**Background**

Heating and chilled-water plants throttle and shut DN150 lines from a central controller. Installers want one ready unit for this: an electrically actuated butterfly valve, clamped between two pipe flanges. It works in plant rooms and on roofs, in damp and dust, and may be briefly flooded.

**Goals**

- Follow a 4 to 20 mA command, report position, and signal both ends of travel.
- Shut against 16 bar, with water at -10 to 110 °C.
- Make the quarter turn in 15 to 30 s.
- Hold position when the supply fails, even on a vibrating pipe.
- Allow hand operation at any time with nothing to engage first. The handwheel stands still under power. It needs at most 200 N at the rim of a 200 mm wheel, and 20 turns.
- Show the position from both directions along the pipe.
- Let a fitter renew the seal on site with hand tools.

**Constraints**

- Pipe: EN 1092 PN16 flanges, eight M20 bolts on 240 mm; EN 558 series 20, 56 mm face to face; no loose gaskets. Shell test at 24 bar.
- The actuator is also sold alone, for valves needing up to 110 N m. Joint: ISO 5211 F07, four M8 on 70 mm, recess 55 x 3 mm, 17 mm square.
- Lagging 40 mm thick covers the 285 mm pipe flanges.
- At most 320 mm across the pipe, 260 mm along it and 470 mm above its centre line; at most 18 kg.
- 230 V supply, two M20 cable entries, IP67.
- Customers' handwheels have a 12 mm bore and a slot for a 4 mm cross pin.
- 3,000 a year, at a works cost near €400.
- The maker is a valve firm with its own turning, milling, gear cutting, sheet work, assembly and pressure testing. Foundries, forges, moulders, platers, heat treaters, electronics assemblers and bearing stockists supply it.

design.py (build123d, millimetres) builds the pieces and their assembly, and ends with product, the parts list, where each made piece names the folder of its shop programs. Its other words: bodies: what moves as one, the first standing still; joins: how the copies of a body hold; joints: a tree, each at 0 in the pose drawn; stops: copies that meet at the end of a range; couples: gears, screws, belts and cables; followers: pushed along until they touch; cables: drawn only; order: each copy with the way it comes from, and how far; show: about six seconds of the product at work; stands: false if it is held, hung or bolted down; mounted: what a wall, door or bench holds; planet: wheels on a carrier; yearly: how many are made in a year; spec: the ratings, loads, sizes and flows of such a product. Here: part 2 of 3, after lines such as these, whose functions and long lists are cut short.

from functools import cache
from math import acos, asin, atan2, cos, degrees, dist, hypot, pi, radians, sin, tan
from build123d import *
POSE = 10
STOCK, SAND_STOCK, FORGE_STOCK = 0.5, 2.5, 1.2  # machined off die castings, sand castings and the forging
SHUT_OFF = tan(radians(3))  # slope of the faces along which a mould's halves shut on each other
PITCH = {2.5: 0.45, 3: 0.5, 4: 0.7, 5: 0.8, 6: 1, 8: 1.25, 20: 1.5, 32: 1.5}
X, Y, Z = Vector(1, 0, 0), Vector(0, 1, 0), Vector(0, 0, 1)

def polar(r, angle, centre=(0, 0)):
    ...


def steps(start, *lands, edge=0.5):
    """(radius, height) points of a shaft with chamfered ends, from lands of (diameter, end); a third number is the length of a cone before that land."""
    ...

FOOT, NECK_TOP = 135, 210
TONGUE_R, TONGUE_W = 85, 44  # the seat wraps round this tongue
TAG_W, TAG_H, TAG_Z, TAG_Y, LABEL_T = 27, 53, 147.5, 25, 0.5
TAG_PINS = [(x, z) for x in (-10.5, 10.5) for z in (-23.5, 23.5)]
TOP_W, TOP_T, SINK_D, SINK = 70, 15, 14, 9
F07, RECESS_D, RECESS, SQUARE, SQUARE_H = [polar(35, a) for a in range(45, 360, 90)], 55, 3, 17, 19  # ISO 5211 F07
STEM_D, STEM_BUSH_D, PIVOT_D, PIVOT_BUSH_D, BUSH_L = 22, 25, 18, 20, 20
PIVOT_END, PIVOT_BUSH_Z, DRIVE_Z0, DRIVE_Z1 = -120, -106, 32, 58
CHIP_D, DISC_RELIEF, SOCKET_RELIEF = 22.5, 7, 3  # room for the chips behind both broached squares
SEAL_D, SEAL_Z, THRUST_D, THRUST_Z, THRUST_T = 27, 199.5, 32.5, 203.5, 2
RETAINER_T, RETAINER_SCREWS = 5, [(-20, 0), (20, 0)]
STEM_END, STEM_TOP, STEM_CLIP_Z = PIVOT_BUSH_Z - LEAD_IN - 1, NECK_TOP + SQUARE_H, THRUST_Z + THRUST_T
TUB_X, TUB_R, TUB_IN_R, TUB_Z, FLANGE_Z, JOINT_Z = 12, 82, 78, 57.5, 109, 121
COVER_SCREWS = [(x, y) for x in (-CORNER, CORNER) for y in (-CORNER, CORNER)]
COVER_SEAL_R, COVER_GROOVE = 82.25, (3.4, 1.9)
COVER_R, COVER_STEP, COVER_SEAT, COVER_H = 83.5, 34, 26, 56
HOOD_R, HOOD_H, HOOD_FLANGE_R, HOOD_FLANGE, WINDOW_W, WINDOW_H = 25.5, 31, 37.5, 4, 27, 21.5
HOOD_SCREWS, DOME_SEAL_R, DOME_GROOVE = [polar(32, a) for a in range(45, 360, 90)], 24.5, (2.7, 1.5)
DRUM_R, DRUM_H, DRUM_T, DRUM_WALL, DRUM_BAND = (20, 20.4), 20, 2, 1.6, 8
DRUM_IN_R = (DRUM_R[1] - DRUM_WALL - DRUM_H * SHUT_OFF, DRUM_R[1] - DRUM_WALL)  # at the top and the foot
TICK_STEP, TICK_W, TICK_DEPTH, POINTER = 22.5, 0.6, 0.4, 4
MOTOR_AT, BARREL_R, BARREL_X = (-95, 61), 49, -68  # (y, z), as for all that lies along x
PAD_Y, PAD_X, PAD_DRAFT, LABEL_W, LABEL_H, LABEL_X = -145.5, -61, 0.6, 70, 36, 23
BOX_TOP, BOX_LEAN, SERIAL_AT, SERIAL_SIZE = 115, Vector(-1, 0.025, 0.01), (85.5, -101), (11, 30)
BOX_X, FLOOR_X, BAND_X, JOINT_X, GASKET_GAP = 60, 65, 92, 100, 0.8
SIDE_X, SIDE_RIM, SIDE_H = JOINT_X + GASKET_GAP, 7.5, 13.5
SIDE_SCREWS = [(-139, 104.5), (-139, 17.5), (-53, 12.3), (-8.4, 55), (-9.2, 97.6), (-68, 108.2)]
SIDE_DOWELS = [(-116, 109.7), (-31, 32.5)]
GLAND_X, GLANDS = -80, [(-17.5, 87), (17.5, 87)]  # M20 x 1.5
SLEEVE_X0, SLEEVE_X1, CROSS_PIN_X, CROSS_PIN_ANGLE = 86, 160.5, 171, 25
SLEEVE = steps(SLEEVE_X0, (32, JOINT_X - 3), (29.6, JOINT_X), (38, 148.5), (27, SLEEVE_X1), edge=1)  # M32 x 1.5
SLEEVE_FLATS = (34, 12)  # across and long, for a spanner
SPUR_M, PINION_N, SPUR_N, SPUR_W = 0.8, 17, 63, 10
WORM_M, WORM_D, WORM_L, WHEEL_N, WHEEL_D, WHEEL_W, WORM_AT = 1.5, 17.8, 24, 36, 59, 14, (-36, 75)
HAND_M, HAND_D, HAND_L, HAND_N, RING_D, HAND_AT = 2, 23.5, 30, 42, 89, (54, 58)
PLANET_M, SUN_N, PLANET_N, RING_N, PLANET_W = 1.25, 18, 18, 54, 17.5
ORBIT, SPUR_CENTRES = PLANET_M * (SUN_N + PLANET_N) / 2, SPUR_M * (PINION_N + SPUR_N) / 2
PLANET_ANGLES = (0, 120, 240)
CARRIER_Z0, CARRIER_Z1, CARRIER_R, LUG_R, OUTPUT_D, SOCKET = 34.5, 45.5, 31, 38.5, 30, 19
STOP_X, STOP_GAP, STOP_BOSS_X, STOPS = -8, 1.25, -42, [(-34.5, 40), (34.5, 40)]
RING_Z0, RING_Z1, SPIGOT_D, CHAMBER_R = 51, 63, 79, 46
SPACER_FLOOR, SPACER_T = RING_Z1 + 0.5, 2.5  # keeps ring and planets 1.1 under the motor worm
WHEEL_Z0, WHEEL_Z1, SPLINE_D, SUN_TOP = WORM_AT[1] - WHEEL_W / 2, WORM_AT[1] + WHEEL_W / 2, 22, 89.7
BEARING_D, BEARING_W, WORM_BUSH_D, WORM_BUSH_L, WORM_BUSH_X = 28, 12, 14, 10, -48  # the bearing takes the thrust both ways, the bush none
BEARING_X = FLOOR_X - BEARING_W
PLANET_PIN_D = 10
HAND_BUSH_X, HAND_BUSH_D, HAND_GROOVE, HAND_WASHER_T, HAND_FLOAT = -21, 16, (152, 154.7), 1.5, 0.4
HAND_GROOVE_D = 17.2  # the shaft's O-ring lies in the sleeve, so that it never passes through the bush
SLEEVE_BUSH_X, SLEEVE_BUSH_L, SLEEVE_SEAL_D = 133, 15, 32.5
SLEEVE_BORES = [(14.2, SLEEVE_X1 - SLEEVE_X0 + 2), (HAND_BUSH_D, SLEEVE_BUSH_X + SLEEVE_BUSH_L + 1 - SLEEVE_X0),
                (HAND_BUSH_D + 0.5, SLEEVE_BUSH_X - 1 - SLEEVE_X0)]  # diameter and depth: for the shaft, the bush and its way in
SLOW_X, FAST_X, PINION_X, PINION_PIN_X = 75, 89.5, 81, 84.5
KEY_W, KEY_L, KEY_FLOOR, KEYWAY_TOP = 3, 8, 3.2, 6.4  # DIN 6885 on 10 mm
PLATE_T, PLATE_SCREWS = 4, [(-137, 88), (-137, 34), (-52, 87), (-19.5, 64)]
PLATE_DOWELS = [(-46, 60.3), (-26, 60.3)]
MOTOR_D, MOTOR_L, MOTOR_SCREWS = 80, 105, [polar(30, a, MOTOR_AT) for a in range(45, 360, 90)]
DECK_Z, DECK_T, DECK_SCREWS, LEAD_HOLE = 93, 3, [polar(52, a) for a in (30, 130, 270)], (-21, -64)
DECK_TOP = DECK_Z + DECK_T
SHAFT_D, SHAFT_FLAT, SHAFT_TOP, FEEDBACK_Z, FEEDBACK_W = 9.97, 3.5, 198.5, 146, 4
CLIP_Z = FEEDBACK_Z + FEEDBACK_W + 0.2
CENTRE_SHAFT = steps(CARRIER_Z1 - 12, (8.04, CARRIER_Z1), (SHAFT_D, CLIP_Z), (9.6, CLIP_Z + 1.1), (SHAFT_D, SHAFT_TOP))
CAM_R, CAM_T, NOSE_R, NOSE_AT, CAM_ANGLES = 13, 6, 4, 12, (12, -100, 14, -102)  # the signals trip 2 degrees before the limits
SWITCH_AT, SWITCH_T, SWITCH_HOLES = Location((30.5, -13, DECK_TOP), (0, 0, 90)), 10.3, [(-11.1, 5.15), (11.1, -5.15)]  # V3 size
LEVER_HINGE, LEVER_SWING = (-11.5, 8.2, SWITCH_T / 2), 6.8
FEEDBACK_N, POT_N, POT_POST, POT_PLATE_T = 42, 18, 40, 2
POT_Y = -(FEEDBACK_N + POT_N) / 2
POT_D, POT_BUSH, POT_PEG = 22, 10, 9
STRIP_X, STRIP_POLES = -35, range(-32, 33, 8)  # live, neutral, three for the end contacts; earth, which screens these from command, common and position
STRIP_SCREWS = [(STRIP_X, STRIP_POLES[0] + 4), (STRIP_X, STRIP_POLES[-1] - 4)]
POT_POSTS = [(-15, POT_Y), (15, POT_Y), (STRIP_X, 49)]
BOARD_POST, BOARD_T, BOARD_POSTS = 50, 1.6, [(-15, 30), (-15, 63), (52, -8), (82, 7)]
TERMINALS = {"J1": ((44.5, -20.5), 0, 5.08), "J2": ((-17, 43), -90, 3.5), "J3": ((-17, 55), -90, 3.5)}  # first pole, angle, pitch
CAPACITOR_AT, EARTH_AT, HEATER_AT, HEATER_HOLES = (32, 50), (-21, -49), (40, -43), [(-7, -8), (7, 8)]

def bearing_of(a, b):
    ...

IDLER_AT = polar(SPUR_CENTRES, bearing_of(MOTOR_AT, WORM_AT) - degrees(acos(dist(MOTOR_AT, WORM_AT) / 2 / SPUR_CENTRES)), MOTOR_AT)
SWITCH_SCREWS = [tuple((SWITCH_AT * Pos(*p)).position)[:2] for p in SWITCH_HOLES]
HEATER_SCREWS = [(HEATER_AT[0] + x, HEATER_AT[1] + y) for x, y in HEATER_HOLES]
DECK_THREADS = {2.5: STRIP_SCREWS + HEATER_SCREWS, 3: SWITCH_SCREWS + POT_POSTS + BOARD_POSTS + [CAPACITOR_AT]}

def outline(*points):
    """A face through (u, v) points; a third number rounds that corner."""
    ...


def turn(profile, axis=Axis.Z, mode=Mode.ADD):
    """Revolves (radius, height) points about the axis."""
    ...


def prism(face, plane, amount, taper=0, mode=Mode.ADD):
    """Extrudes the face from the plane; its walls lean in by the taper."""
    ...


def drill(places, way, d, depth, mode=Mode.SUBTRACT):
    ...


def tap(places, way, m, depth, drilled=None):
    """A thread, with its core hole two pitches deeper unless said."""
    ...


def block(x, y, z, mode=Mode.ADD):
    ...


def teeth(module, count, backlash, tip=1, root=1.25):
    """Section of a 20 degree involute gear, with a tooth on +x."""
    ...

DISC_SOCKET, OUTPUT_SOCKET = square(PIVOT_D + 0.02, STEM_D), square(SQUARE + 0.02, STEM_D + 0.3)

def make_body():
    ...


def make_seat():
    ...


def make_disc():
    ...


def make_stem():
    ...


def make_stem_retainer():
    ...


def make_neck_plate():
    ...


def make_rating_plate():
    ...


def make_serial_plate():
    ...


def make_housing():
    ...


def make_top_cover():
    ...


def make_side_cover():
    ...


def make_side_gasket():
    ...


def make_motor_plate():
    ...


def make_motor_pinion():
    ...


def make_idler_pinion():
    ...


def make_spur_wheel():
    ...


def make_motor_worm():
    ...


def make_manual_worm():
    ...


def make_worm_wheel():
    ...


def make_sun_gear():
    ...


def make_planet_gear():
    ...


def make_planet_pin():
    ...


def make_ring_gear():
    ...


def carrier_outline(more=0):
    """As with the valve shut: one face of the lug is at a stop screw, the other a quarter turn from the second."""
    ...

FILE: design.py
def make_carrier():
    with BuildPart() as carrier:
        turn(steps(RECESS, (OUTPUT_D - 0.04, CARRIER_Z1), edge=1))
        prism(carrier_outline(), Plane.XY.offset(CARRIER_Z0), CARRIER_Z1 - CARRIER_Z0)
        drill([(*polar(ORBIT, a), CARRIER_Z0) for a in PLANET_ANGLES], Z, PLANET_PIN_D, 20)
        drill([(0, 0, CARRIER_Z1)], -Z, 8, 13)
        floor = RECESS + SOCKET + SOCKET_RELIEF + 1
        turn([(0, 0), (SQUARE / 2, 0), (SQUARE / 2, floor), (0, floor + SQUARE / 2 * tan(radians(20)))], mode=Mode.SUBTRACT)
        drill([(0, 0, RECESS + SOCKET)], Z, CHIP_D, SOCKET_RELIEF)
        prism(OUTPUT_SOCKET, Plane.XY.offset(RECESS), SOCKET, mode=Mode.SUBTRACT)
    return carrier.part


SPACER_PEGS = [polar(42.5, a) for a in (0, 90, 180)]


def spacer_gap():
    """Where the motor worm passes."""
    edge, top = -24, DECK_Z + 3
    with BuildPart() as gap:
        prism(outline((edge, RING_Z1), (edge - (top - RING_Z1) * SHUT_OFF, top), (-50, top), (-50, RING_Z1)), Plane.YZ.offset(-50), 100)
    return gap.part


def make_gear_spacer():
    """Holds down the ring and the planets."""
    floor, top, r = SPACER_FLOOR, SPACER_FLOOR + SPACER_T, CHAMBER_R - 2
    with BuildPart() as spacer:
        turn([(14, floor), (r - 4, floor), (r - 0.4, top + 3), (r, DECK_Z), (r - 3, DECK_Z), (r - 3.4, top + 3.8), (r - 5.7, top), (14, top)])
        add(spacer_gap(), mode=Mode.SUBTRACT)
        drill([(*p, DECK_Z) for p in SPACER_PEGS], Z, 2.7, 2.5, Mode.ADD)
    return spacer.part


def make_sleeve():
    with BuildPart() as sleeve:
        turn(SLEEVE)
        for d, depth in SLEEVE_BORES:
            turn([(0, SLEEVE_X0), (d / 2, SLEEVE_X0), (d / 2, SLEEVE_X0 + depth), (0, SLEEVE_X0 + depth + d / 2 * tan(radians(20)))], mode=Mode.SUBTRACT)
        drill([(0, 0, HAND_GROOVE[0])], Z, HAND_GROOVE_D, HAND_GROOVE[1] - HAND_GROOVE[0])
        across, length = SLEEVE_FLATS
        for x in (across / 2, -across / 2 - 5):
            block((x, x + 5), (-15, 15), (JOINT_X, JOINT_X + length), Mode.SUBTRACT)
    return sleeve.part


def make_centre_shaft():
    with BuildPart() as shaft:
        turn(CENTRE_SHAFT)
        block((SHAFT_FLAT, 6), (-6, 6), (FEEDBACK_Z, SHAFT_TOP), Mode.SUBTRACT)
        tap([(0, 0, SHAFT_TOP)], -Z, 3, 7)
    return shaft.part


def make_deck():
    with BuildPart() as deck:
        with BuildSketch() as flat:
            add(outline((STRIP_X - 6, -57), (58, -57), (58, 1), (90, 1), (90, 80), (STRIP_X - 6, 80)))
            Circle(CHAMBER_R + 2.5)  # its edge stays behind the chamber's wall, where the field cables rise
            with Locations((TUB_X, 0)):
                Circle(TUB_IN_R - 2, mode=Mode.INTERSECT)
            fillet(flat.vertices(), 2)
        extrude(amount=DECK_T)
        for d, places in [(16, [(0, 0)]), (4.5, [EARTH_AT]), (3, SPACER_PEGS), *DECK_THREADS.items()]:
            drill([(*p, 0) for p in places], Z, d, DECK_T)
        with Locations(*[(*p, DECK_T) for p in DECK_SCREWS]):
            CounterSinkHole(2.25, 4.5, counter_sink_angle=90)
    return deck.part


def cam_casting():
    with BuildPart() as cam:
        with BuildSketch() as flat:
            Circle(CAM_R)
            with Locations((NOSE_AT, 0)):
                Circle(NOSE_R)
            fillet(flat.vertices().filter_by(lambda v: abs(v.Y) > 1), 2.5)
        extrude(amount=CAM_T, taper=1)
        turn([(0, 0), (4.5, 0), (4.75, CAM_T), (0, CAM_T)], mode=Mode.SUBTRACT)
    return cam.part


def make_cam():
    with BuildPart() as cam:
        add(cam_casting())
        Hole(5)
        drill([(0, 0, CAM_T / 2)], -X, 3, CAM_R)
    return cam.part


def d_hole(d, flat):
    with BuildSketch() as hole:
        Circle(d / 2)
        split(bisect_by=Plane.YZ.offset(flat), keep=Keep.BOTTOM)
    return hole.sketch


def make_feedback_gear():
    with BuildPart() as gear:
        prism(teeth(1, FEEDBACK_N, 0.15), Plane.XY, FEEDBACK_W)
        turn([(8, 2), (17, 2), (17.3, FEEDBACK_W), (7.7, FEEDBACK_W)], mode=Mode.SUBTRACT)
        prism(d_hole(SHAFT_D - 0.08, SHAFT_FLAT - 0.04), Plane.XY, FEEDBACK_W, mode=Mode.SUBTRACT)
    return gear.part


def make_feedback_pinion():
    with BuildPart() as pinion:
        prism(teeth(1, POT_N, 0.15), Plane.XY, FEEDBACK_W)
        turn([(4.5, 2), (6.2, 2), (6.3, FEEDBACK_W), (4.4, FEEDBACK_W)], mode=Mode.SUBTRACT)
        prism(d_hole(5.92, 1.46), Plane.XY, FEEDBACK_W, mode=Mode.SUBTRACT)
    return pinion.part


def make_potentiometer_plate():
    """Its arm holds the terminal strip above the housing's rim."""
    front, back, left, right, end = POT_Y - 9, POT_Y + 9, STRIP_X - 6, STRIP_X + 6, POT_POSTS[-1][1] + 5.5
    with BuildPart() as plate:
        corners = [(left, front), (20.5, front), (20.5, back), (right, back), (right, end), (left, end)]
        prism(outline(*[(*p, 3) for p in corners]), Plane.XY, POT_PLATE_T)
        for d, places in ((POT_BUSH + 0.3, [(0, POT_Y)]), (3, [(POT_PEG, POT_Y)]), (3.4, POT_POSTS), (2.5, STRIP_SCREWS)):
            drill([(*p, 0) for p in places], Z, d, POT_PLATE_T)
    return plate.part


def make_positioner_board():
    with BuildPart() as board:
        with BuildSketch():
            add(outline((-22, 25), (40, 25, 3), (40, -26), (90, -26), (90, 80), (-22, 80)))
            with Locations((TUB_X, 0)):
                Circle(TUB_IN_R - 3, mode=Mode.INTERSECT)
        extrude(amount=BOARD_T)
        drill([(*p, 0) for p in BOARD_POSTS], Z, 3.2, BOARD_T)
    return board.part


def make_indicator_drum():
    """From the end of the centre shaft; its two vanes fill the windows when the valve is shut, and its scale passes their pointers."""
    (top, foot), tick = DRUM_R, Rectangle(2 * HOOD_R, TICK_W)
    with BuildPart() as drum:
        turn([(1.7, DRUM_T), (top, DRUM_T, 1.5), (foot, -DRUM_H), (DRUM_IN_R[1], -DRUM_H), (DRUM_IN_R[0], 0), (1.7, 0)])
        for a in (0, 180):
            prism(outline(polar(12, a + 40), polar(12, a - 40), polar(40, a - 40), polar(40, a + 40)), Plane.XY.offset(DRUM_BAND - DRUM_H), DRUM_H, -1, Mode.SUBTRACT)
        with BuildPart(mode=Mode.SUBTRACT):
            for k in range(5):
                prism(Rot(0, 0, k * TICK_STEP) * tick, Plane.XY.offset(-DRUM_H), DRUM_H + DRUM_T, -0.6)
            turn([(0, DRUM_T), (top - TICK_DEPTH, DRUM_T), (foot - TICK_DEPTH, -DRUM_H), (0, -DRUM_H)], mode=Mode.SUBTRACT)
        turn([(3, 0), (7, 0), (6.9, -3), (3, -3)])
        prism(d_hole(SHAFT_D + 0.15, SHAFT_FLAT + 0.08), Plane.XY, -3, mode=Mode.SUBTRACT)
    return drum.part


def make_indicator_dome():
    r, top = HOOD_R - 2.3, HOOD_H - 2.3
    with BuildPart() as dome:  # its foot stays flat over the O-ring's groove
        turn([(r - 1.5, 0, 1.4), (r + 4, 0), (r + 4, 1.5), (r, 1.5, 0.8), (r - 0.5, top, 3), (0, top), (0, top - 1.5), (r - 2, top - 1.5, 1.5)])
    return dome.part


def window(way):
    with BuildPart() as opening:
        with BuildSketch(mode=Mode.PRIVATE) as frame:
            RectangleRounded(WINDOW_W, WINDOW_H, 1)
            add(outline((-POINTER / 2, -WINDOW_H / 2), (POINTER / 2, -WINDOW_H / 2), (0, POINTER - WINDOW_H / 2)), mode=Mode.SUBTRACT)
        prism(frame.sketch, Plane((0, 0, HOOD_FLANGE + 0.5 + WINDOW_H / 2), way.cross(-Z), way).offset(15), 40, -0.7)
    return opening.part


def make_indicator_hood():
    r, flange = HOOD_R, HOOD_FLANGE_R
    with BuildPart() as hood:
        turn([(r + 2.1, 0), (flange, 0), (flange - 0.05, HOOD_FLANGE, 1), (r + 0.2, HOOD_FLANGE, 1.2), (r - 0.3, HOOD_H - 0.5, 4), (0, HOOD_H + 0.5),
              (0, HOOD_H - 2), (r - 2.5, HOOD_H - 2, 2.5), (r - 2, 1.5, 1), (r + 2, 1.5)])
        for p in HOOD_SCREWS:
            turn([(0, 0), (1.65, 0), (1.75, HOOD_FLANGE), (0, HOOD_FLANGE)], Axis((*p, 0), Z), Mode.SUBTRACT)
        add([window(Y), window(-Y)], mode=Mode.SUBTRACT)
    return hood.part


# Bought parts: bushes, spring pins and spring washers as fitted, bearings without balls, glands and lock nuts without their inner seals
def hexagon(across, z, height, mode=Mode.ADD):
    with BuildSketch(Plane.XY.offset(z)) as section:
        RegularPolygon(across / 2, 6, major_radius=False)
    extrude(section.sketch, height, mode=mode)


def make_cap_screw(m, length):
    head, key = {3: (5.5, 2.5), 4: (7, 3), 5: (8.5, 4), 6: (10, 5), 8: (13, 6)}[m]
    with BuildPart() as screw:
        turn(steps(-length, (m, 0), (head, m)))
        hexagon(key, m, -0.55 * m, Mode.SUBTRACT)
    return screw.part


def make_pan_screw(m, length):
    head, high = {2.5: (5, 2.1), 3: (5.6, 2.4), 4: (8, 3.1)}[m]
    with BuildPart() as screw:
        turn([(0, -length), (m / 2, -length), (m / 2, 0), (head / 2, 0), (head / 2, high, 0.55 * high), (0, high)])
        with Locations((0, 0, high)):
            for a in (0, 90):
                Box(m, 0.2 * m, high, rotation=(0, 0, a), mode=Mode.SUBTRACT)
    return screw.part


def make_countersunk_screw():
    with BuildPart() as screw:
        turn([(0, -12), (2, -12), (2, -2.5), (4.5, 0), (0, 0)])
        hexagon(2.5, 0, -1.8, Mode.SUBTRACT)
    return screw.part


def make_set_screw(m, length):
    with BuildPart() as screw:
        turn(steps(-length, (m, 0), edge=0.3))
        hexagon(m / 2, 0, -m, Mode.SUBTRACT)
    return screw.part


def make_lock_nut():
    with BuildPart() as nut:
        hexagon(13, 0, 6.5)
        Hole(4)
    return nut.part


def make_pin(d, length):
    with BuildPart() as pin:
        turn(steps(0, (d, length), edge=0.1 * d))
    return pin.part


def make_drive_pin():
    with BuildPart() as pin:
        turn([(0, -5), (1, -5), (1, 0), (1.75, 0), (1.75, 1.2, 1.1), (0, 1.2)])
    return pin.part


def make_ring(bore, outside, length):
    with BuildPart() as ring:
        turn([(bore / 2, 0), (outside / 2, 0), (outside / 2, length), (bore / 2, length)])
    return ring.part


def make_split_ring(bore, outside, thick, gap):
    with BuildPart() as ring:
        add(make_ring(bore, outside, thick))
        block((0, outside), (-gap / 2, gap / 2), (0, thick), Mode.SUBTRACT)
    return ring.part


def make_flanged_bush(bore, outside, length, flange, thick):
    with BuildPart() as bush:
        turn(steps(thick - length, (outside, 0), (flange, thick), edge=0.2))
        Hole(bore / 2)
    return bush.part


def make_o_ring(bore, cord):
    with BuildPart() as ring:
        Torus((bore + cord) / 2, cord / 2)
    return ring.part


def make_key():
    with BuildPart() as key:
        with BuildSketch(Plane((KEY_FLOOR, 0, 0), Z, X)):
            SlotOverall(KEY_L, KEY_W)
        extrude(amount=KEY_W)
    return key.part


def make_standoff(length):
    with BuildPart() as standoff:
        hexagon(5.5, 0, length)
        drill([(0, 0, 0)], -Z, 3, 6, Mode.ADD)
        drill([(0, 0, length)], -Z, 3, 6)
    return standoff.part


def make_cable_gland():
    with BuildPart() as gland:
        hexagon(25, 0, 26)
        turn([(0, 0), (14.5, 0), (14.5, 5), (12.4, 6.5), (10.6, 6.5), (10.6, 9.5), (12.4, 9.5), (14.5, 11), (14.5, 18), (12.3, 20), (11.5, 26, 4), (0, 26)], mode=Mode.INTERSECT)
        drill([(0, 0, 0)], -Z, 20, 9, Mode.ADD)
        Hole(5)
    return gland.part


def make_motor():
    with BuildPart() as motor:  # round frame as supplied to actuator makers
        turn(steps(-MOTOR_L, (MOTOR_D, 0), (23.96, 3), edge=1))
        drill([(0, 0, -20)], Z, 6.06, 30)
        drill([(y - MOTOR_AT[0], z - MOTOR_AT[1], 0) for y, z in MOTOR_SCREWS], -Z, 4, 10)
    return motor.part


def make_motor_shaft():
    with BuildPart() as shaft:
        turn(steps(-19.9, (5.99, 34)))
        drill([(-5, 0, PINION_PIN_X - FLOOR_X)], X, 2, 10)
    return shaft.part


def make_switch():
    mid = SWITCH_T / 2
    with BuildPart() as switch:
        block((-13.9, 13.9), (-7.95, 7.95), (0, SWITCH_T))
        for z in (0, SWITCH_T - 2.4):
            block((-13, -10), (7, 9.2), (z, z + 2.4))
        drill([(*LEVER_HINGE[:2], 1)], Z, 1.6, SWITCH_T - 2)
        drill([(*p, 0) for p in SWITCH_HOLES], Z, 3.1, SWITCH_T)
        block((-9.25, -8.75), (-16, -7), (mid - 2.4, mid + 2.4))  # common
        for y in (4.5, -1.5):  # normally closed, normally open
            block((13, 21.9), (y - 0.25, y + 0.25), (mid - 2.4, mid + 2.4))
    return switch.part


def make_switch_lever():
    with BuildPart() as lever:
        with Locations(Location(LEVER_HINGE, (0, 0, 6.9))):
            Cylinder(0.7, SWITCH_T - 2.2)
            block((0, 25), (0.4, 0.9), (-2.2, 2.2))
            block((24, 26), (0.4, 3.6), (-2.2, 2.2))
            with Locations((25, 3.6)):
                Cylinder(2.4, 3.2)
    return lever.part


def make_potentiometer():
    with BuildPart() as pot:
        turn(steps(-12.7, (POT_D, 0), (POT_BUSH, 7), edge=0.3))
        for x in (-5, 0, 5):
            block((x - 1.1, x + 1.1), (-17.5, 0), (-6.3, -5.8))
        drill([(POT_PEG, 0, 0)], Z, 2.6, 1.5, Mode.ADD)
        drill([(0, 0, -1.5)], Z, 6.12, 10)
    return pot.part


def make_potentiometer_shaft():
    with BuildPart() as shaft:
        turn(steps(-1.4, (6, 20)))
        block((1.5, 4), (-4, 4), (10, 20), Mode.SUBTRACT)
    return shaft.part


def make_potentiometer_nut():
    with BuildPart() as nut:
        hexagon(14, POT_PLATE_T, 2.5)
        drill([(0, 0, 0)], Z, POT_BUSH, 10)
    return nut.part


def make_push_on_washer():
    with BuildPart() as washer:
        turn([(3, 1.05), (6.5, 0), (7.2, 0), (7.2, 0.25), (6.5, 0.25), (3, 1.3)])
    return washer.part


def make_terminal_strip():
    with BuildPart() as strip:
        block((-2.5, 2.5), (STRIP_POLES[0], STRIP_POLES[-1]), (0, 6.4))
        for y in STRIP_POLES:
            block((-8.25, 8.25), (y - 3.5, y + 3.5), (0, 6.4))
            drill([(-4.2, y, 0), (4.2, y, 0)], Z, 6.1, 13, Mode.ADD)
            drill([(-4.2, y, 11), (4.2, y, 11)], Z, 4.5, 2)
            drill([(-9, y, 3.4)], X, 2.8, 18)
        drill([(0, y, 0) for _, y in STRIP_SCREWS], Z, 2.7, 13)
    return strip.part


def make_capacitor():
    """From the hole in its ear."""
    with BuildPart() as capacitor:
        block((-43, -6), (-14, 14), (0, 17))
        fillet(capacitor.edges().filter_by(Axis.Y), 1)
        block((-8, 5), (-6, 6), (0, 2.5))
        Hole(2.15)
        drill([(-34, -14, 8.5), (-15, -14, 8.5)], -Y, 1.8, 6, Mode.ADD)
    return capacitor.part


def make_heater():
    with BuildPart() as heater:
        block((-9.5, 9.5), (-5, 5), (0, 10))
        block((-9.5, 9.5), (-10.5, 10.5), (0, 2))
        drill([(*p, 0) for p in HEATER_HOLES], Z, 2.7, 2)
        drill([(-16, 0, 5)], X, 2, 32, Mode.ADD)
    return heater.part


def make_earth_tag():
    with BuildPart() as tag:
        add(make_ring(4.3, 8, 0.75))
        block((3, 8), (-1.6, 1.6), (0, 0.75))
        drill([(7, 0, 2.2)], X, 4.3, 10, Mode.ADD)
    return tag.part


# Places
VALVE, BASE = Pos(0, 0, FOOT), Pos(0, 0, FOOT + NECK_TOP)
TURNED = Rot(0, 0, POSE)


def up(at=(0, 0), z=0, angle=0):
    """Upright, in the actuator."""
    return BASE * Location((*at, z), (0, 0, angle))


def side(at=(0, 0), x=0, angle=0):
    """Pointing to the right, in the actuator."""
    return BASE * Plane.YZ.location * Location((*at, x), (0, 0, angle))


def left(at, x, angle=0):
    return side(at, x, angle) * Rot(180, 0, 0)


def meshed(driver_at, driver_n, driver_angle, at, n):
    """The angle at which a gear's teeth fall into its driver's gaps."""
    line = bearing_of(driver_at, at)
    return line + 180 + 180 / n - (driver_angle - line) * driver_n / n


SUN_ANGLE = POSE * (1 + RING_N / SUN_N)
WORM_ANGLE = -(SUN_ANGLE + 90) * WHEEL_N % 360
IDLER_ANGLE = meshed(WORM_AT, SPUR_N, WORM_ANGLE, IDLER_AT, PINION_N)
MOTOR_ANGLE = meshed(IDLER_AT, SPUR_N, IDLER_ANGLE, MOTOR_AT, PINION_N)
POT_ANGLE = meshed((0, 0), FEEDBACK_N, POSE, (0, POT_Y), POT_N)
PLANETS = [polar(ORBIT, POSE + a) for a in PLANET_ANGLES]
SWITCHES = [BASE * SWITCH_AT * Pos(0, 0, k * SWITCH_T) for k in range(4)]  # shut and open signals, then shut and open limits
CAMS = [up(z=DECK_TOP + (k + 0.5) * SWITCH_T - CAM_T / 2, angle=POSE + a) for k, a in enumerate(CAM_ANGLES)]
POT, BOARD_Z, HOOD_Z = up((0, POT_Y), DECK_TOP + POT_POST), DECK_TOP + BOARD_POST, JOINT_Z + COVER_H
PLATE_TOP = DECK_TOP + POT_POST + POT_PLATE_T
SERIAL = up((JOINT_X + STOCK, SERIAL_AT[1]), BOX_TOP - 1) * Rot(0, degrees(BOX_LEAN.Z), 0) * Pos(SERIAL_AT[0] - JOINT_X - STOCK, 0, 0)
TAG = VALVE * Pos(0, -TAG_Y, TAG_Z) * Rot(90, 0, 0)
LABEL = up((BOX_X + 2, PAD_Y), MOTOR_AT[1], -PAD_DRAFT) * Pos(LABEL_X - BOX_X - 2, 0, 0) * Rot(90, 0, 0)
MOUNTS = [up(p, SINK - TOP_T) * Rot(180, 0, 0) for p in F07]
COVER_SEATS = [up((TUB_X + x, y), JOINT_Z + COVER_SEAT) for x, y in COVER_SCREWS]

if __name__ == "__main__":
    planet, spur_wheel, cam, gear_bush = make_planet_gear(), make_spur_wheel(), make_cam(), make_ring(10, 12.03, 15)
    assembly = Compound(children=[
        VALVE * make_body(),  # Body-1
        VALVE * make_seat(),  # Seat-1
        VALVE * TURNED * make_disc(),  # Disc-1
        VALVE * TURNED * make_stem(),  # Stem-1
        VALVE * Pos(0, 0, THRUST_Z) * make_ring(STEM_D + 0.1, THRUST_D - 0.5, THRUST_T),  # Stem washer-1
        VALVE * Pos(0, 0, STEM_CLIP_Z) * make_split_ring(21, 26.6, 1.2, 3.6),  # Stem circlip-1
        VALVE * Pos(0, 0, PIVOT_BUSH_Z) * make_ring(PIVOT_D, PIVOT_BUSH_D, BUSH_L),  # Lower stem bush-1
        *[VALVE * Pos(0, 0, z) * make_ring(STEM_D, STEM_BUSH_D, BUSH_L) for z in (TONGUE_R + 1, SEAL_Z - BUSH_L)],  # Upper stem bush
        VALVE * Pos(0, 0, SEAL_Z + 2) * make_o_ring(21.5, 3),  # Stem O-ring-1
        up(z=-RECESS) * make_stem_retainer(),  # Stem retainer-1
        *[up(p, RETAINER_T - RECESS) * make_countersunk_screw() for p in RETAINER_SCREWS],  # Retainer screw
        TAG * make_neck_plate(),  # Neck plate-1
        *[TAG * Pos(*p, LABEL_T) * make_drive_pin() for p in TAG_PINS],  # Drive pin
        *[place * make_split_ring(8.1, 12.7, 2, 0.4) for place in MOUNTS],  # Mounting washer
        *[place * Pos(0, 0, 2) * make_cap_screw(8, 20) for place in MOUNTS],  # Mounting screw
        BASE * make_housing(),  # Housing-1
        LABEL * make_rating_plate(),  # Rating plate-1
        SERIAL * make_serial_plate(),  # Serial plate-1
        up(z=6.75) * make_o_ring(29.5, 2.5),  # Output O-ring-1
        up(z=CARRIER_Z0 - 2) * make_flanged_bush(OUTPUT_D, 34, 26, 42, 2),  # Output bush-1
        BASE * TURNED * make_carrier(),  # Carrier-1
        *[up(p) * make_planet_pin() for p in PLANETS],  # Planet pin
        BASE * TURNED * make_centre_shaft(),  # Centre shaft-1
        *[up(p, CARRIER_Z1 + 0.1, meshed((0, 0), SUN_N, SUN_ANGLE, p, PLANET_N)) * planet for p in PLANETS],  # Planet gear
        *[up(p, CARRIER_Z1 + 1.3) * gear_bush for p in PLANETS],  # Planet bush
        BASE * make_ring_gear(),  # Ring gear-1
        up(angle=SUN_ANGLE) * make_sun_gear(),  # Sun gear-1
        *[up(z=z) * gear_bush for z in (CARRIER_Z1 + 1, SUN_TOP - 16)],  # Sun bush
        BASE * make_gear_spacer(),  # Gear spacer-1
        up(angle=SUN_ANGLE) * make_worm_wheel(),  # Worm wheel-1
        up(z=WHEEL_Z1) * make_split_ring(21, 26.6, 1.2, 3.6),  # Wheel circlip-1
        side(WORM_AT, 0, WORM_ANGLE) * make_motor_worm(),  # Motor worm-1
        side(WORM_AT, WORM_BUSH_X) * make_ring(12, WORM_BUSH_D, WORM_BUSH_L),  # Worm bush-1
        side(WORM_AT, BEARING_X) * make_ring(12, 17.1, BEARING_W),  # Near bearing inner-1
        side(WORM_AT, BEARING_X) * make_ring(17.2, BEARING_D, BEARING_W),  # Near bearing outer-1
        side(WORM_AT, FLOOR_X) * make_split_ring(11.5, 15.7, 1, 3),  # Bearing circlip-1
        side(x=FLOOR_X) * make_motor_plate(),  # Motor plate-1
        *[side(p, FLOOR_X + PLATE_T) * make_cap_screw(5, 12) for p in PLATE_SCREWS],  # Plate screw
        side(MOTOR_AT, FLOOR_X) * make_motor(),  # Motor-1
        *[side(p, FLOOR_X + PLATE_T) * make_countersunk_screw() for p in MOTOR_SCREWS],  # Motor screw
        side(MOTOR_AT, FLOOR_X, MOTOR_ANGLE) * make_motor_shaft(),  # Motor shaft-1
        side(MOTOR_AT, 0, MOTOR_ANGLE) * make_motor_pinion(),  # Motor pinion-1
        side(MOTOR_AT, PINION_PIN_X, MOTOR_ANGLE) * Rot(0, 90, 0) * Pos(0, 0, -5) * make_split_ring(1.2, 2, 10, 0.25),  # Pinion pin-1
        side(IDLER_AT, 0, IDLER_ANGLE) * make_idler_pinion(),  # Idler pinion-1
        *[place * make_flanged_bush(6, 8, 4, 12, 1) for place in (side(IDLER_AT, FLOOR_X + PLATE_T), left(IDLER_AT, SIDE_X))],  # Idler bush
        *[place * spur_wheel for place in (side(IDLER_AT, FAST_X, IDLER_ANGLE), side(WORM_AT, SLOW_X, WORM_ANGLE))],  # Spur wheel
        *[place * Pos(0, 0, SPUR_W / 2) * make_key() for place in (side(IDLER_AT, FAST_X, IDLER_ANGLE), side(WORM_AT, SLOW_X, WORM_ANGLE))],  # Key
        side(WORM_AT, SLOW_X + SPUR_W) * make_split_ring(9.6, 13.2, 1, 3),  # Worm circlip-1
        *[side(p, x - 6.2) * make_pin(4.01, 12) for x, places in ((JOINT_X, SIDE_DOWELS), (FLOOR_X, PLATE_DOWELS)) for p in places],  # Dowel
        side(x=JOINT_X - 0.1) * make_side_gasket(),  # Side gasket-1
        side(x=SIDE_X) * make_side_cover(),  # Side cover-1
        *[side(p, SIDE_X + SIDE_RIM) * make_ring(4.3, 9, 0.8) for p in SIDE_SCREWS],  # Side washer
        *[side(p, SIDE_X + SIDE_RIM + 0.8) * make_cap_screw(4, 20) for p in SIDE_SCREWS],  # Side screw
        side(HAND_AT) * make_manual_worm(),  # Manual worm-1
        side(HAND_AT, HAND_BUSH_X) * make_flanged_bush(14, HAND_BUSH_D, 12, 22, 1),  # Manual bush-1
        left(HAND_AT, SLEEVE_X0) * make_ring(14.2, 26, HAND_WASHER_T),  # Manual washer-1
        side(HAND_AT, SLEEVE_BUSH_X) * make_ring(14, HAND_BUSH_D, SLEEVE_BUSH_L),  # Sleeve bush-1
        side(HAND_AT, sum(HAND_GROOVE) / 2) * make_o_ring(13.5, 2),  # Manual O-ring-1
        side(HAND_AT) * make_sleeve(),  # Sleeve-1
        side(HAND_AT, JOINT_X - 1.5) * make_o_ring(29.2, 1.8),  # Sleeve O-ring-1
        side(HAND_AT, CROSS_PIN_X, CROSS_PIN_ANGLE) * Rot(0, 90, 0) * Pos(0, 0, -15) * make_split_ring(2.4, 4, 30, 0.5),  # Cross pin-1
        *[left(p, STOP_X - STOP_GAP - 45) * make_set_screw(8, 45) for p in STOPS],  # Stop screw
        *[left(p, STOP_BOSS_X) * make_lock_nut() for p in STOPS],  # Lock nut
        *[left(p, GLAND_X - 1, 20) * make_cable_gland() for p in GLANDS],  # Cable gland
        *[left(p, GLAND_X + 0.1) * make_ring(20.2, 25, 1.2) for p in GLANDS],  # Gland seal
        up(LEAD_HOLE, 91.5) * make_ring(7, 7.95, 16),  # Lead sleeve-1
        up(z=DECK_Z) * make_deck(),  # Deck-1
        up(z=DECK_Z) * Rot(180, 0, 0) * make_flanged_bush(10, 16, 8, 22, 3),  # Deck bush-1
        *[up(p, DECK_TOP) * make_countersunk_screw() for p in DECK_SCREWS],  # Deck screw
        *[place * cam for place in CAMS],  # Cam
        *[place * Pos(-SHAFT_D / 2 - 8, 0, CAM_T / 2) * Rot(0, -90, 0) * make_set_screw(3, 8) for place in CAMS],  # Cam screw
        *[place * make_switch() for place in SWITCHES],  # Switch
        *[place * make_switch_lever() for place in SWITCHES],  # Switch lever
        *[up(p, DECK_TOP + 4 * SWITCH_T) * make_cap_screw(3, 45) for p in SWITCH_SCREWS],  # Switch screw
        *[up(p, DECK_TOP) * make_standoff(POT_POST) for p in POT_POSTS],  # Long standoff
        up(z=DECK_TOP + POT_POST) * make_potentiometer_plate(),  # Potentiometer plate-1
        POT * make_potentiometer(),  # Potentiometer-1
        POT * make_potentiometer_nut(),  # Potentiometer nut-1
        POT * Rot(0, 0, POT_ANGLE) * make_potentiometer_shaft(),  # Potentiometer shaft-1
        up((0, POT_Y), FEEDBACK_Z, POT_ANGLE) * make_feedback_pinion(),  # Feedback pinion-1
        up(z=FEEDBACK_Z, angle=POSE) * make_feedback_gear(),  # Feedback gear-1
        up(z=CLIP_Z, angle=POSE) * make_split_ring(9.6, 13.2, 1, 3),  # Gear circlip-1
        up((0, POT_Y), FEEDBACK_Z + FEEDBACK_W) * make_push_on_washer(),  # Push-on washer-1
        *[up(p, DECK_TOP) * make_standoff(BOARD_POST) for p in BOARD_POSTS],  # Board standoff
        up(z=BOARD_Z) * make_positioner_board(),  # Positioner board-1
        *[up(p, BOARD_Z + BOARD_T) * make_pan_screw(3, 6) for p in BOARD_POSTS],  # Board screw
        *[up(p, PLATE_TOP) * make_pan_screw(3, 6) for p in POT_POSTS],  # Standoff screw
        up((STRIP_X, 0), PLATE_TOP) * make_terminal_strip(),  # Terminal strip-1
        *[up(p, PLATE_TOP + 6.4) * make_pan_screw(2.5, 10) for p in STRIP_SCREWS],  # Strip screw
        up(CAPACITOR_AT, DECK_TOP) * make_capacitor(),  # Capacitor-1
        up(CAPACITOR_AT, DECK_TOP + 2.5) * make_ring(3.2, 7, 0.5),  # Capacitor washer-1
        up(CAPACITOR_AT, DECK_TOP + 3) * make_pan_screw(3, 6),  # Capacitor screw-1
        up(HEATER_AT, DECK_TOP) * make_heater(),  # Heater-1
        *[up(p, DECK_TOP + 2) * make_pan_screw(2.5, 5) for p in HEATER_SCREWS],  # Heater screw
        up(EARTH_AT, DECK_TOP, 100) * make_earth_tag(),  # Earth tag-1
        up(EARTH_AT, DECK_TOP + 0.75) * make_split_ring(4.1, 7.6, 0.9, 0.3),  # Earth washer-1
        up(EARTH_AT, DECK_TOP + 1.65) * make_pan_screw(4, 12),  # Earth screw-1
        up((TUB_X, 0), JOINT_Z - COVER_GROOVE[1] / 2) * make_o_ring(2 * COVER_SEAL_R - 2.5, 2.5),  # Cover O-ring-1
        up((TUB_X, 0), JOINT_Z) * make_top_cover(),  # Top cover-1
        *[place * make_ring(6.7, 11, 1) for place in COVER_SEATS],  # Cover washer
        *[place * Pos(0, 0, 1) * make_cap_screw(6, 35) for place in COVER_SEATS],  # Cover screw
        up(z=SHAFT_TOP, angle=POSE) * make_indicator_drum(),  # Indicator drum-1
        up(z=SHAFT_TOP + 2) * make_pan_screw(3, 8),  # Drum screw-1
        up(z=HOOD_Z - DOME_GROOVE[1] / 2) * make_o_ring(2 * DOME_SEAL_R - 2, 2),  # Dome O-ring-1
        up(z=HOOD_Z) * make_indicator_dome(),  # Indicator dome-1
        up(z=HOOD_Z) * make_indicator_hood(),  # Indicator hood-1
        *[up(p, HOOD_Z + HOOD_FLANGE) * make_pan_screw(3, 10) for p in HOOD_SCREWS],  # Hood screw
    ])


def copies(name, count):
    return [f"{name}-{k + 1}" for k in range(count)]


def made(name, material, finish, **more):
    return {name: {"folder": name.lower().replace(" ", "_"), "material": material, "finish": finish, **more}}


def bought(what, material, finish, **more):
    return {"bought": what, "material": material, "finish": finish, **more}


def screw(what):
    return bought(what, "stainless steel 304", "stainless steel")


def bush(what):
    return bought(what, "mild steel strip with sintered bronze and PTFE lining", "tin-plated steel")


def o_ring(size):
    return bought(f"ORING {size}", "rubber NBR", "black rubber")


def thread(male, d, start, end):
    return {"male": male, "d": d, "pitch": PITCH.get(d, 0.75), "from": start, "to": end}


def standoff(length):
    return bought(f"brass pillar M3 x {length}, male-female", "brass", "brass",
                  threads=[thread(True, 3, (0, 0, 0), (0, 0, -6)), thread(False, 3, (0, 0, length), (0, 0, length - 6))])


def point(place, *at):
    return list((place * Pos(*at or (0, 0, 0))).position)


def hinge(name, place, axis, on="frame", **more):
    return {"name": name, "type": "hinge", "on": on, "moves": name, "at": point(place), "axis": list(axis), **more}


def put(way, travel, *lots, **more):
    """A step for each lot: a name, or (name, count)."""
    return [{"put": [lot if lot[0] == "@" or lot[-1].isdigit() else f"{lot}-1"] if isinstance(lot, str) else lot if isinstance(lot, list) else copies(*lot),
             "from": list(way), "travel": travel, **more} for lot in lots]


def group(name, first, *later):
    return {"group": name, "steps": [{"put": first}, *later]}


def wire(colour, start, end, *between):
    """Both ends are (place, way out of the terminal); between them lie (x, y, z) in the actuator."""
    (a, out_a), (b, out_b) = start, end
    stations = [a.position, *[BASE.position + p for p in between], b.position]
    ways = [out_a, *[(q - p).normalized() for p, q in zip(stations, stations[2:])], -out_b]
    return {"d": 1.6, "finish": f"{colour} plastic", "through": [["frame", list(p), list(way)] for p, way in zip(stations, ways)]}


def pole(k):
    return up((STRIP_X + 8, STRIP_POLES[k]), PLATE_TOP + 3.4), X


def pad(terminal, k):
    at, angle, pitch = TERMINALS[terminal]
    return up(polar(k * pitch, angle, at), BOARD_Z + BOARD_T + 2), Vector(polar(1, angle - 90))


def tab(k, name):
    x, y, way = {"common": (-9, -16, -Y), "closed": (21.9, 4.5, Y), "open": (21.9, -1.5, Y)}[name]
    return SWITCHES[k] * Pos(x, y, SWITCH_T / 2), way


def motor_wire(colour, k, end, *between):
    x, y = polar(1.8, 120 * k, LEAD_HOLE)
    frame = MOTOR_AT[1] + (MOTOR_D ** 2 / 4 - (y - MOTOR_AT[0]) ** 2) ** 0.5
    return wire(colour, (up((x, y), frame), Z), end, (x, y, 98), (x, y, 110), *between)


WIRES = [
    wire("brown", pole(0), pad("J1", 5), (-20, -40, 146), (0, -58, 156), (50, -48, 156), (69, -32, 151)),
    wire("blue", pole(1), pad("J1", 1), (-19, -31, 146), (-12, -48, 152), (20, -53, 153), (48, -33, 151)),
    wire("grey", pole(2), tab(0, "common"), (-22, -16, 130), (-20, -18, 108), (-4, -28, 101), (14, -36, 102), (34, -35, 102)),
    wire("grey", tab(0, "common"), tab(1, "common")),
    wire("orange", pole(3), tab(0, "open"), (-22, -8, 132), (-25, -4, 108), (-17, 18, 100), (20, 26, 100)),
    wire("yellow", pole(4), tab(1, "open"), (-22, 0, 132), (-24, 3, 112), (-16, 18, 104), (20, 26, 105)),
    wire("green", pole(5), (up(EARTH_AT, DECK_TOP, 100) * Pos(17, 0, 2.2), Y), (-23, 8, 132), (-31, 2, 112), (-27, -18, 100)),
    *[wire(colour, pole(6 + k), pad("J2", k), (-23, 18 + 8 * k, 147), (-26, 27 + 4 * k, 157 - 2 * k), (-28, 43 - 3 * k, 153))
      for k, colour in enumerate(("red", "white", "violet"))],
    wire("brown", pad("J1", 4), (up(HEATER_AT, DECK_TOP) * Pos(16, 0, 5), Z), (64, -33, 146), (57, -43, 122)),
    wire("blue", pad("J1", 3), (up(HEATER_AT, DECK_TOP) * Pos(-16, 0, 5), Z), (58, -33, 146), (27, -44, 120)),
    wire("black", pad("J1", 6), tab(2, "common"), (73, -31, 145), (54, -31, 125)),
    wire("brown", pad("J1", 0), tab(3, "common"), (45, -32, 142)),
    motor_wire("blue", 0, pad("J1", 2), (10, -62, 124), (52, -42, 143)),
    motor_wire("black", 1, tab(2, "closed"), (10, -58, 117), (54, -36, 119), (60, -8, 122), (42, 24, 122)),
    motor_wire("brown", 2, tab(3, "closed"), (10, -58, 120), (54, -37, 131), (60, -8, 132), (42, 24, 132)),
    *[wire("black", (up(CAPACITOR_AT, DECK_TOP) * Pos(x, -20, 8.5), -Y), tab(k, "closed"), (20, 22, z)) for k, x, z in ((2, -15, 112), (3, -34, 121))],
    *[wire(colour, (POT * Pos(5 * k - 5, -17.5, -6), -Y), pad("J3", k), (2 * k - 6, -49, 160), (2 * k - 28, -15, 163), (2 * k - 34, 44 - 2 * k, 159))
      for k, colour in enumerate(("red", "yellow", "white"))],
]
BLACK = "#202226 paint"
GEAR_STEEL, STEM_STEEL = "alloy steel 42CrMo4", "stainless steel 17-4PH"  # the first is cut tempered, the second aged to H1075
MOTOR = "reversible capacitor motor 230 V 40 W, 1250 rpm, 80 mm, with friction brake 40 N mm and thermal protector"
SWITCH = "changeover microswitch with roller lever, V3 size, 16 A 250 V"
POTENTIOMETER = "conductive plastic potentiometer 22 mm, 10k linear, 10 million turns, D shaft 20, M10"
BEARING = "double-row angular contact ball bearing 3001, 12 x 28 x 12"
OVERRUN = degrees(asin((STOP_GAP - STOP_X) / LUG_R) + asin(STOP_X / LUG_R))
SHUT, OPEN = -POSE, 90 - POSE
RATIO = (SPUR_N / PINION_N) ** 2 * WHEEL_N * (1 + RING_N / SUN_N)
HAND_RATIO = HAND_N * (1 + SUN_N / RING_N)

product = {
    "name": "Electrically actuated wafer butterfly valve DN150 PN16",
    "yearly": 3000,
    "pieces": {
        **made("Body", "ductile iron", "#18181b paint"),
        **made("Seat", "rubber EPDM", "black rubber"),
        **made("Disc", "ductile iron", "#9aa2ad paint"),  # EN-GJS-500-7
        **made("Stem", STEM_STEEL, "stainless steel"),
        **made("Serial plate", "aluminium 5052-H32", "aluminium"),
        **made("Stem retainer", "mild steel S235", "zinc steel"),
        **made("Neck plate", "aluminium 5052-H32", "aluminium"),
        **made("Rating plate", "aluminium 5052-H32", "aluminium"),
        **made("Housing", "aluminium A380", BLACK, threads=[thread(False, 32, (JOINT_X - 3, *HAND_AT), (SLEEVE_X0 - 3, *HAND_AT)),
                                                            *[thread(False, 8, (STOP_BOSS_X, *p), (STOP_BOSS_X + 18, *p)) for p in STOPS]]),
        **made("Top cover", "aluminium A380", BLACK),
        **made("Side cover", "aluminium A380", BLACK),
        **made("Side gasket", "rubber NBR", "black rubber"),
        **made("Sleeve", "aluminium 6061-T6", BLACK, threads=[thread(True, 32, (0, 0, SLEEVE_X0), (0, 0, JOINT_X - 3))]),
        **made("Motor plate", "mild steel S235", "zinc steel"),
        **made("Motor pinion", GEAR_STEEL, "steel"),
        **made("Idler pinion", GEAR_STEEL, "steel"),
        **made("Spur wheel", GEAR_STEEL, "steel"),
        **made("Motor worm", GEAR_STEEL, "steel"),
        **made("Worm wheel", "bronze CuAl10", "bronze"),  # CuAl10Ni5Fe4
        **made("Sun gear", GEAR_STEEL, "steel"),
        **made("Planet gear", GEAR_STEEL, "steel"),
        **made("Ring gear", "ductile iron GJS-600", "steel"),
        **made("Carrier", GEAR_STEEL, "nickel"),
        **made("Gear spacer", "PA6", "white plastic"),
        **made("Manual worm", "stainless steel 420", "stainless steel"),
        **made("Centre shaft", STEM_STEEL, "stainless steel"),
        **made("Deck", "galvanised steel DX51D", "zinc steel"),
        **made("Cam", "aluminium A380", "aluminium"),
        **made("Feedback gear", "acetal (POM)", "white plastic"),
        **made("Feedback pinion", "PA6", "white plastic"),

        **made("Potentiometer plate", "galvanised steel DX51D", "zinc steel"),
        **made("Positioner board", "FR4", "green"),  # without the firmware that runs the motor until position matches command, and cuts it at a stall
        **made("Indicator drum", "ABS", "#b0201c plastic"),
        **made("Indicator dome", "PC", "clear"),
        **made("Indicator hood", "ASA", "#2a2b2e plastic"),
        **made("Planet pin", GEAR_STEEL, "steel"),
        "Motor": bought(MOTOR, "aluminium", "grey paint", grams=1900,
                        threads=[thread(False, 4, (*polar(30, a), 0), (*polar(30, a), -10)) for a in range(45, 360, 90)]),
        "Motor shaft": bought(MOTOR, "steel C45", "steel", grams=12),
        "Switch": bought(SWITCH, "pbt", "black plastic", grams=6),
        "Switch lever": bought(SWITCH, "stainless steel 304", "stainless steel", grams=0.8),
        "Potentiometer": bought(POTENTIOMETER, "zinc steel", "zinc steel", grams=20, threads=[thread(True, POT_BUSH, (0, 0, 1), (0, 0, 7))]),
        "Potentiometer shaft": bought(POTENTIOMETER, "aluminium", "aluminium"),
        "Potentiometer nut": bought("panel nut M10 x 0.75", "brass", "nickel", threads=[thread(False, POT_BUSH, (0, 0, 2), (0, 0, 4.5))]),
        "Capacitor": bought("motor run capacitor 2.5 uF 450 V, with ear", "abs filled with film and resin", "black plastic", grams=24),
        "Heater": bought("aluminium-clad heating resistor 12k, 230 V 4.4 W, rated for 10 W", "aluminium", "gold", grams=6),
        "Terminal strip": bought("screw terminal block, 9 ways, 450 V 24 A", "pa6", "white plastic", grams=20),
        "Earth tag": bought("earth ring terminal M4, 1.5 mm2", "copper, tinned", "tin"),
        "Lead sleeve": bought("silicone insulating sleeve 7 x 8 x 16, 2.5 kV", "silicone", "white plastic"),
        "Cable gland": bought("cable gland M20 x 1.5, cable 7 to 13 mm, nylon, IP68", "pa6", "#33343a plastic", threads=[thread(True, 20, (0, 0, 0), (0, 0, -9))]),
        "Gland seal": bought("flat sealing ring for a cable gland M20, 20.2 x 25 x 1.2", "rubber NBR", "black rubber"),
        **{f"Near bearing {ring}": bought(BEARING, "bearing steel 100Cr6", "steel") for ring in ("inner", "outer")},
        "Worm bush": bush("wrapped composite bush 12 x 14 x 10"),
        "Sleeve bush": bush("wrapped composite bush 14 x 16 x 15"),
        "Manual washer": bush("composite thrust washer 14 x 26 x 1.5"),
        "Stem washer": screw("support washer 22 x 32 x 2, DIN 988"),
        "Lower stem bush": bush("wrapped composite bush 18 x 20 x 20"),
        "Upper stem bush": bush("wrapped composite bush 22 x 25 x 20"),
        "Planet bush": bush("wrapped composite bush 10 x 12 x 15"),
        "Sun bush": bush("wrapped composite bush 10 x 12 x 15"),
        "Output bush": bush("flanged composite bush 30 x 34 x 26, flange 42"),
        "Idler bush": bush("flanged composite bush 6 x 8 x 4, flange 12"),
        "Manual bush": bush("flanged composite bush 14 x 16 x 12, flange 22"),
        "Deck bush": bought("flanged sintered bush 10 x 16 x 8, flange 22 x 3", "sintered bronze", "bronze"),
        "Stem O-ring": o_ring("21.5x3"),
        "Output O-ring": o_ring("29.5x2.5"),
        "Manual O-ring": o_ring("13.5x2"),
        "Sleeve O-ring": o_ring("29.2x1.8"),
        "Cover O-ring": o_ring("162x2.5"),
        "Dome O-ring": o_ring("47x2"),
        "Dowel": bought("hardened dowel pin 4 m6 x 12, steel, ISO 8734", "hardened steel", "steel"),
        "Cross pin": bought("slotted spring pin ISO 8752 4 x 30, heavy duty, 11.24 kN", "stainless steel 420", "stainless steel", flexible=True),
        "Pinion pin": bought("slotted spring pin ISO 8752 2 x 10, heavy duty, 2.82 kN", "spring steel", "blackened steel", flexible=True),
        "Drive pin": bought("grooved pin 2 x 5, round head, steel, ISO 8746", "mild steel", "zinc steel"),
        "Key": bought("parallel key DIN6885 A 3 x 3 x 8, steel C45", "steel C45", "steel"),
        **{f"{name} circlip": bought("shaft circlip DIN 471 22 x 1.2, groove 21 x 1.3", "spring steel", "blackened steel", flexible=True) for name in ("Wheel", "Stem")},
        "Bearing circlip": bought("shaft circlip DIN 471 12 x 1, groove 11.5 x 1.1", "spring steel", "blackened steel", flexible=True),
        **{f"{name} circlip": bought("shaft circlip DIN 471 10 x 1, groove 9.6 x 1.1", "spring steel", "blackened steel", flexible=True) for name in ("Worm", "Gear")},
        "Push-on washer": bought("toothed push-on retaining clip for a 6 mm shaft, uncapped", "spring steel", "zinc steel", flexible=True),
        "Long standoff": standoff(POT_POST),
        "Board standoff": standoff(BOARD_POST),
        "Mounting washer": screw("spring lock washer M8, DIN 7980, square section, 8.1 x 12.7 x 2"),
        "Cover washer": screw("bonded seal M6, 6.7 x 11 x 1, nitrile, 400 bar"),
        "Side washer": screw("ISO7089 M4"),
        "Capacitor washer": screw("ISO7089 M3"),
        "Earth washer": screw("spring lock washer M4, DIN 127 B, 4.1 x 7.6 x 0.9"),
        "Lock nut": bought("sealing lock nut M8, 13 across flats x 6.5, with a ring that seals thread and face", "stainless steel 304", "stainless steel",
                           threads=[thread(False, 8, (0, 0, 0), (0, 0, 6.5))]),
        # Screws with no spring washer or lock nut have a nylon locking patch, and the sleeve has thread locker
        **{f"{name} screw": screw(size) for name, size in {
            "Retainer": "ISO10642 M4x12", "Motor": "ISO10642 M4x12", "Mounting": "ISO4762 M8x20", "Plate": "ISO4762 M5x12", "Deck": "ISO10642 M4x12",
            "Side": "ISO4762 M4x20", "Cover": "ISO4762 M6x35", "Stop": "ISO4026 M8x45", "Cam": "ISO4026 M3x8", "Switch": "ISO4762 M3x45",
            "Board": "ISO7045 M3x6", "Standoff": "ISO7045 M3x6", "Strip": "ISO7045 M2.5x10", "Heater": "ISO7045 M2.5x5", "Capacitor": "ISO7045 M3x6",
            "Earth": "ISO7045 M4x12", "Drum": "ISO7045 M3x8", "Hood": "ISO7045 M3x10"}.items()},
    },
    "bodies": {
        "frame": ["Body-1"],
        "motor": ["Motor shaft-1", "Motor pinion-1", "Pinion pin-1"],
        "idler": ["Idler pinion-1", "Spur wheel-1", "Key-1"],
        "worm": ["Motor worm-1", "Spur wheel-2", "Key-2", "Worm circlip-1", "Near bearing inner-1", "Bearing circlip-1"],
        "sun": ["Sun gear-1", "Worm wheel-1", "Wheel circlip-1", *copies("Sun bush", 2)],
        "disc": ["Carrier-1", "Stem-1", "Disc-1", "Stem circlip-1", "Centre shaft-1", "Feedback gear-1", "Gear circlip-1", "Indicator drum-1", "Drum screw-1",
                 *copies("Planet pin", 3), *copies("Cam", 4), *copies("Cam screw", 4)],
        **{f"planet {k}": [f"Planet gear-{k}", f"Planet bush-{k}"] for k in (1, 2, 3)},
        "ring": ["Ring gear-1"],
        "manual": ["Manual worm-1", "Cross pin-1"],
        "feedback": ["Potentiometer shaft-1", "Feedback pinion-1", "Push-on washer-1"],
        **{f"lever {k}": [f"Switch lever-{k}"] for k in (1, 2, 3, 4)},
    },
    "joins": [
        *[[piece, host, "press"] for host, pieces in {
            "Body-1": ["Lower stem bush-1", *copies("Upper stem bush", 2), *copies("Drive pin", 4)],
            "Housing-1": ["Output bush-1", "Worm bush-1", "Manual bush-1", *copies("Dowel", 4)],
            "Carrier-1": ["Centre shaft-1", *copies("Planet pin", 3)],
            "Sun gear-1": copies("Sun bush", 2),
            **{f"Planet gear-{k}": [f"Planet bush-{k}"] for k in (1, 2, 3)},
            "Motor worm-1": ["Near bearing inner-1"],
            "Motor pinion-1": ["Pinion pin-1"], "Motor shaft-1": ["Pinion pin-1"], "Motor plate-1": ["Idler bush-1"], "Side cover-1": ["Idler bush-2"],
            "Sleeve-1": ["Sleeve bush-1"], "Manual worm-1": ["Cross pin-1"], "Deck-1": ["Deck bush-1"],
            "Centre shaft-1": ["Feedback gear-1"], "Potentiometer shaft-1": ["Feedback pinion-1"]}.items() for piece in pieces],
        *[[f"{name} circlip-1", f"{shaft}-1", "snap"] for name, shaft in {
            "Stem": "Stem", "Wheel": "Sun gear", "Bearing": "Motor worm", "Worm": "Motor worm", "Gear": "Centre shaft"}.items()],
        ["Push-on washer-1", "Potentiometer shaft-1", "clamp"],
        ["Seat-1", "Body-1", "snap"],  # folded, put in, and let spring out over the tongue
        *[[piece, "Housing-1", "glue"] for piece in ("Rating plate-1", "Serial plate-1", "Lead sleeve-1")],
    ],
    "joints": [
        hinge("motor", side(MOTOR_AT, FLOOR_X), -X, range=[(SHUT - OVERRUN) * RATIO, (OPEN + OVERRUN) * RATIO]),
        hinge("idler", side(IDLER_AT, FAST_X), -X),
        hinge("worm", side(WORM_AT), -X),
        hinge("sun", up(z=WHEEL_Z0), Z),
        hinge("manual", side(HAND_AT), X, range=[(SHUT - OVERRUN) * HAND_RATIO, (OPEN + OVERRUN) * HAND_RATIO]),
        hinge("ring", up(z=RING_Z0), Z),
        hinge("disc", BASE, Z, range=[SHUT - OVERRUN, OPEN + OVERRUN]),
        *[hinge(f"planet {k + 1}", up(p, RING_Z0), Z, "disc") for k, p in enumerate(PLANETS)],
        hinge("feedback", POT, Z),
        *[hinge(f"lever {k + 1}", place * Pos(*LEVER_HINGE), -Z, range=[0, LEVER_SWING]) for k, place in enumerate(SWITCHES)],
    ],
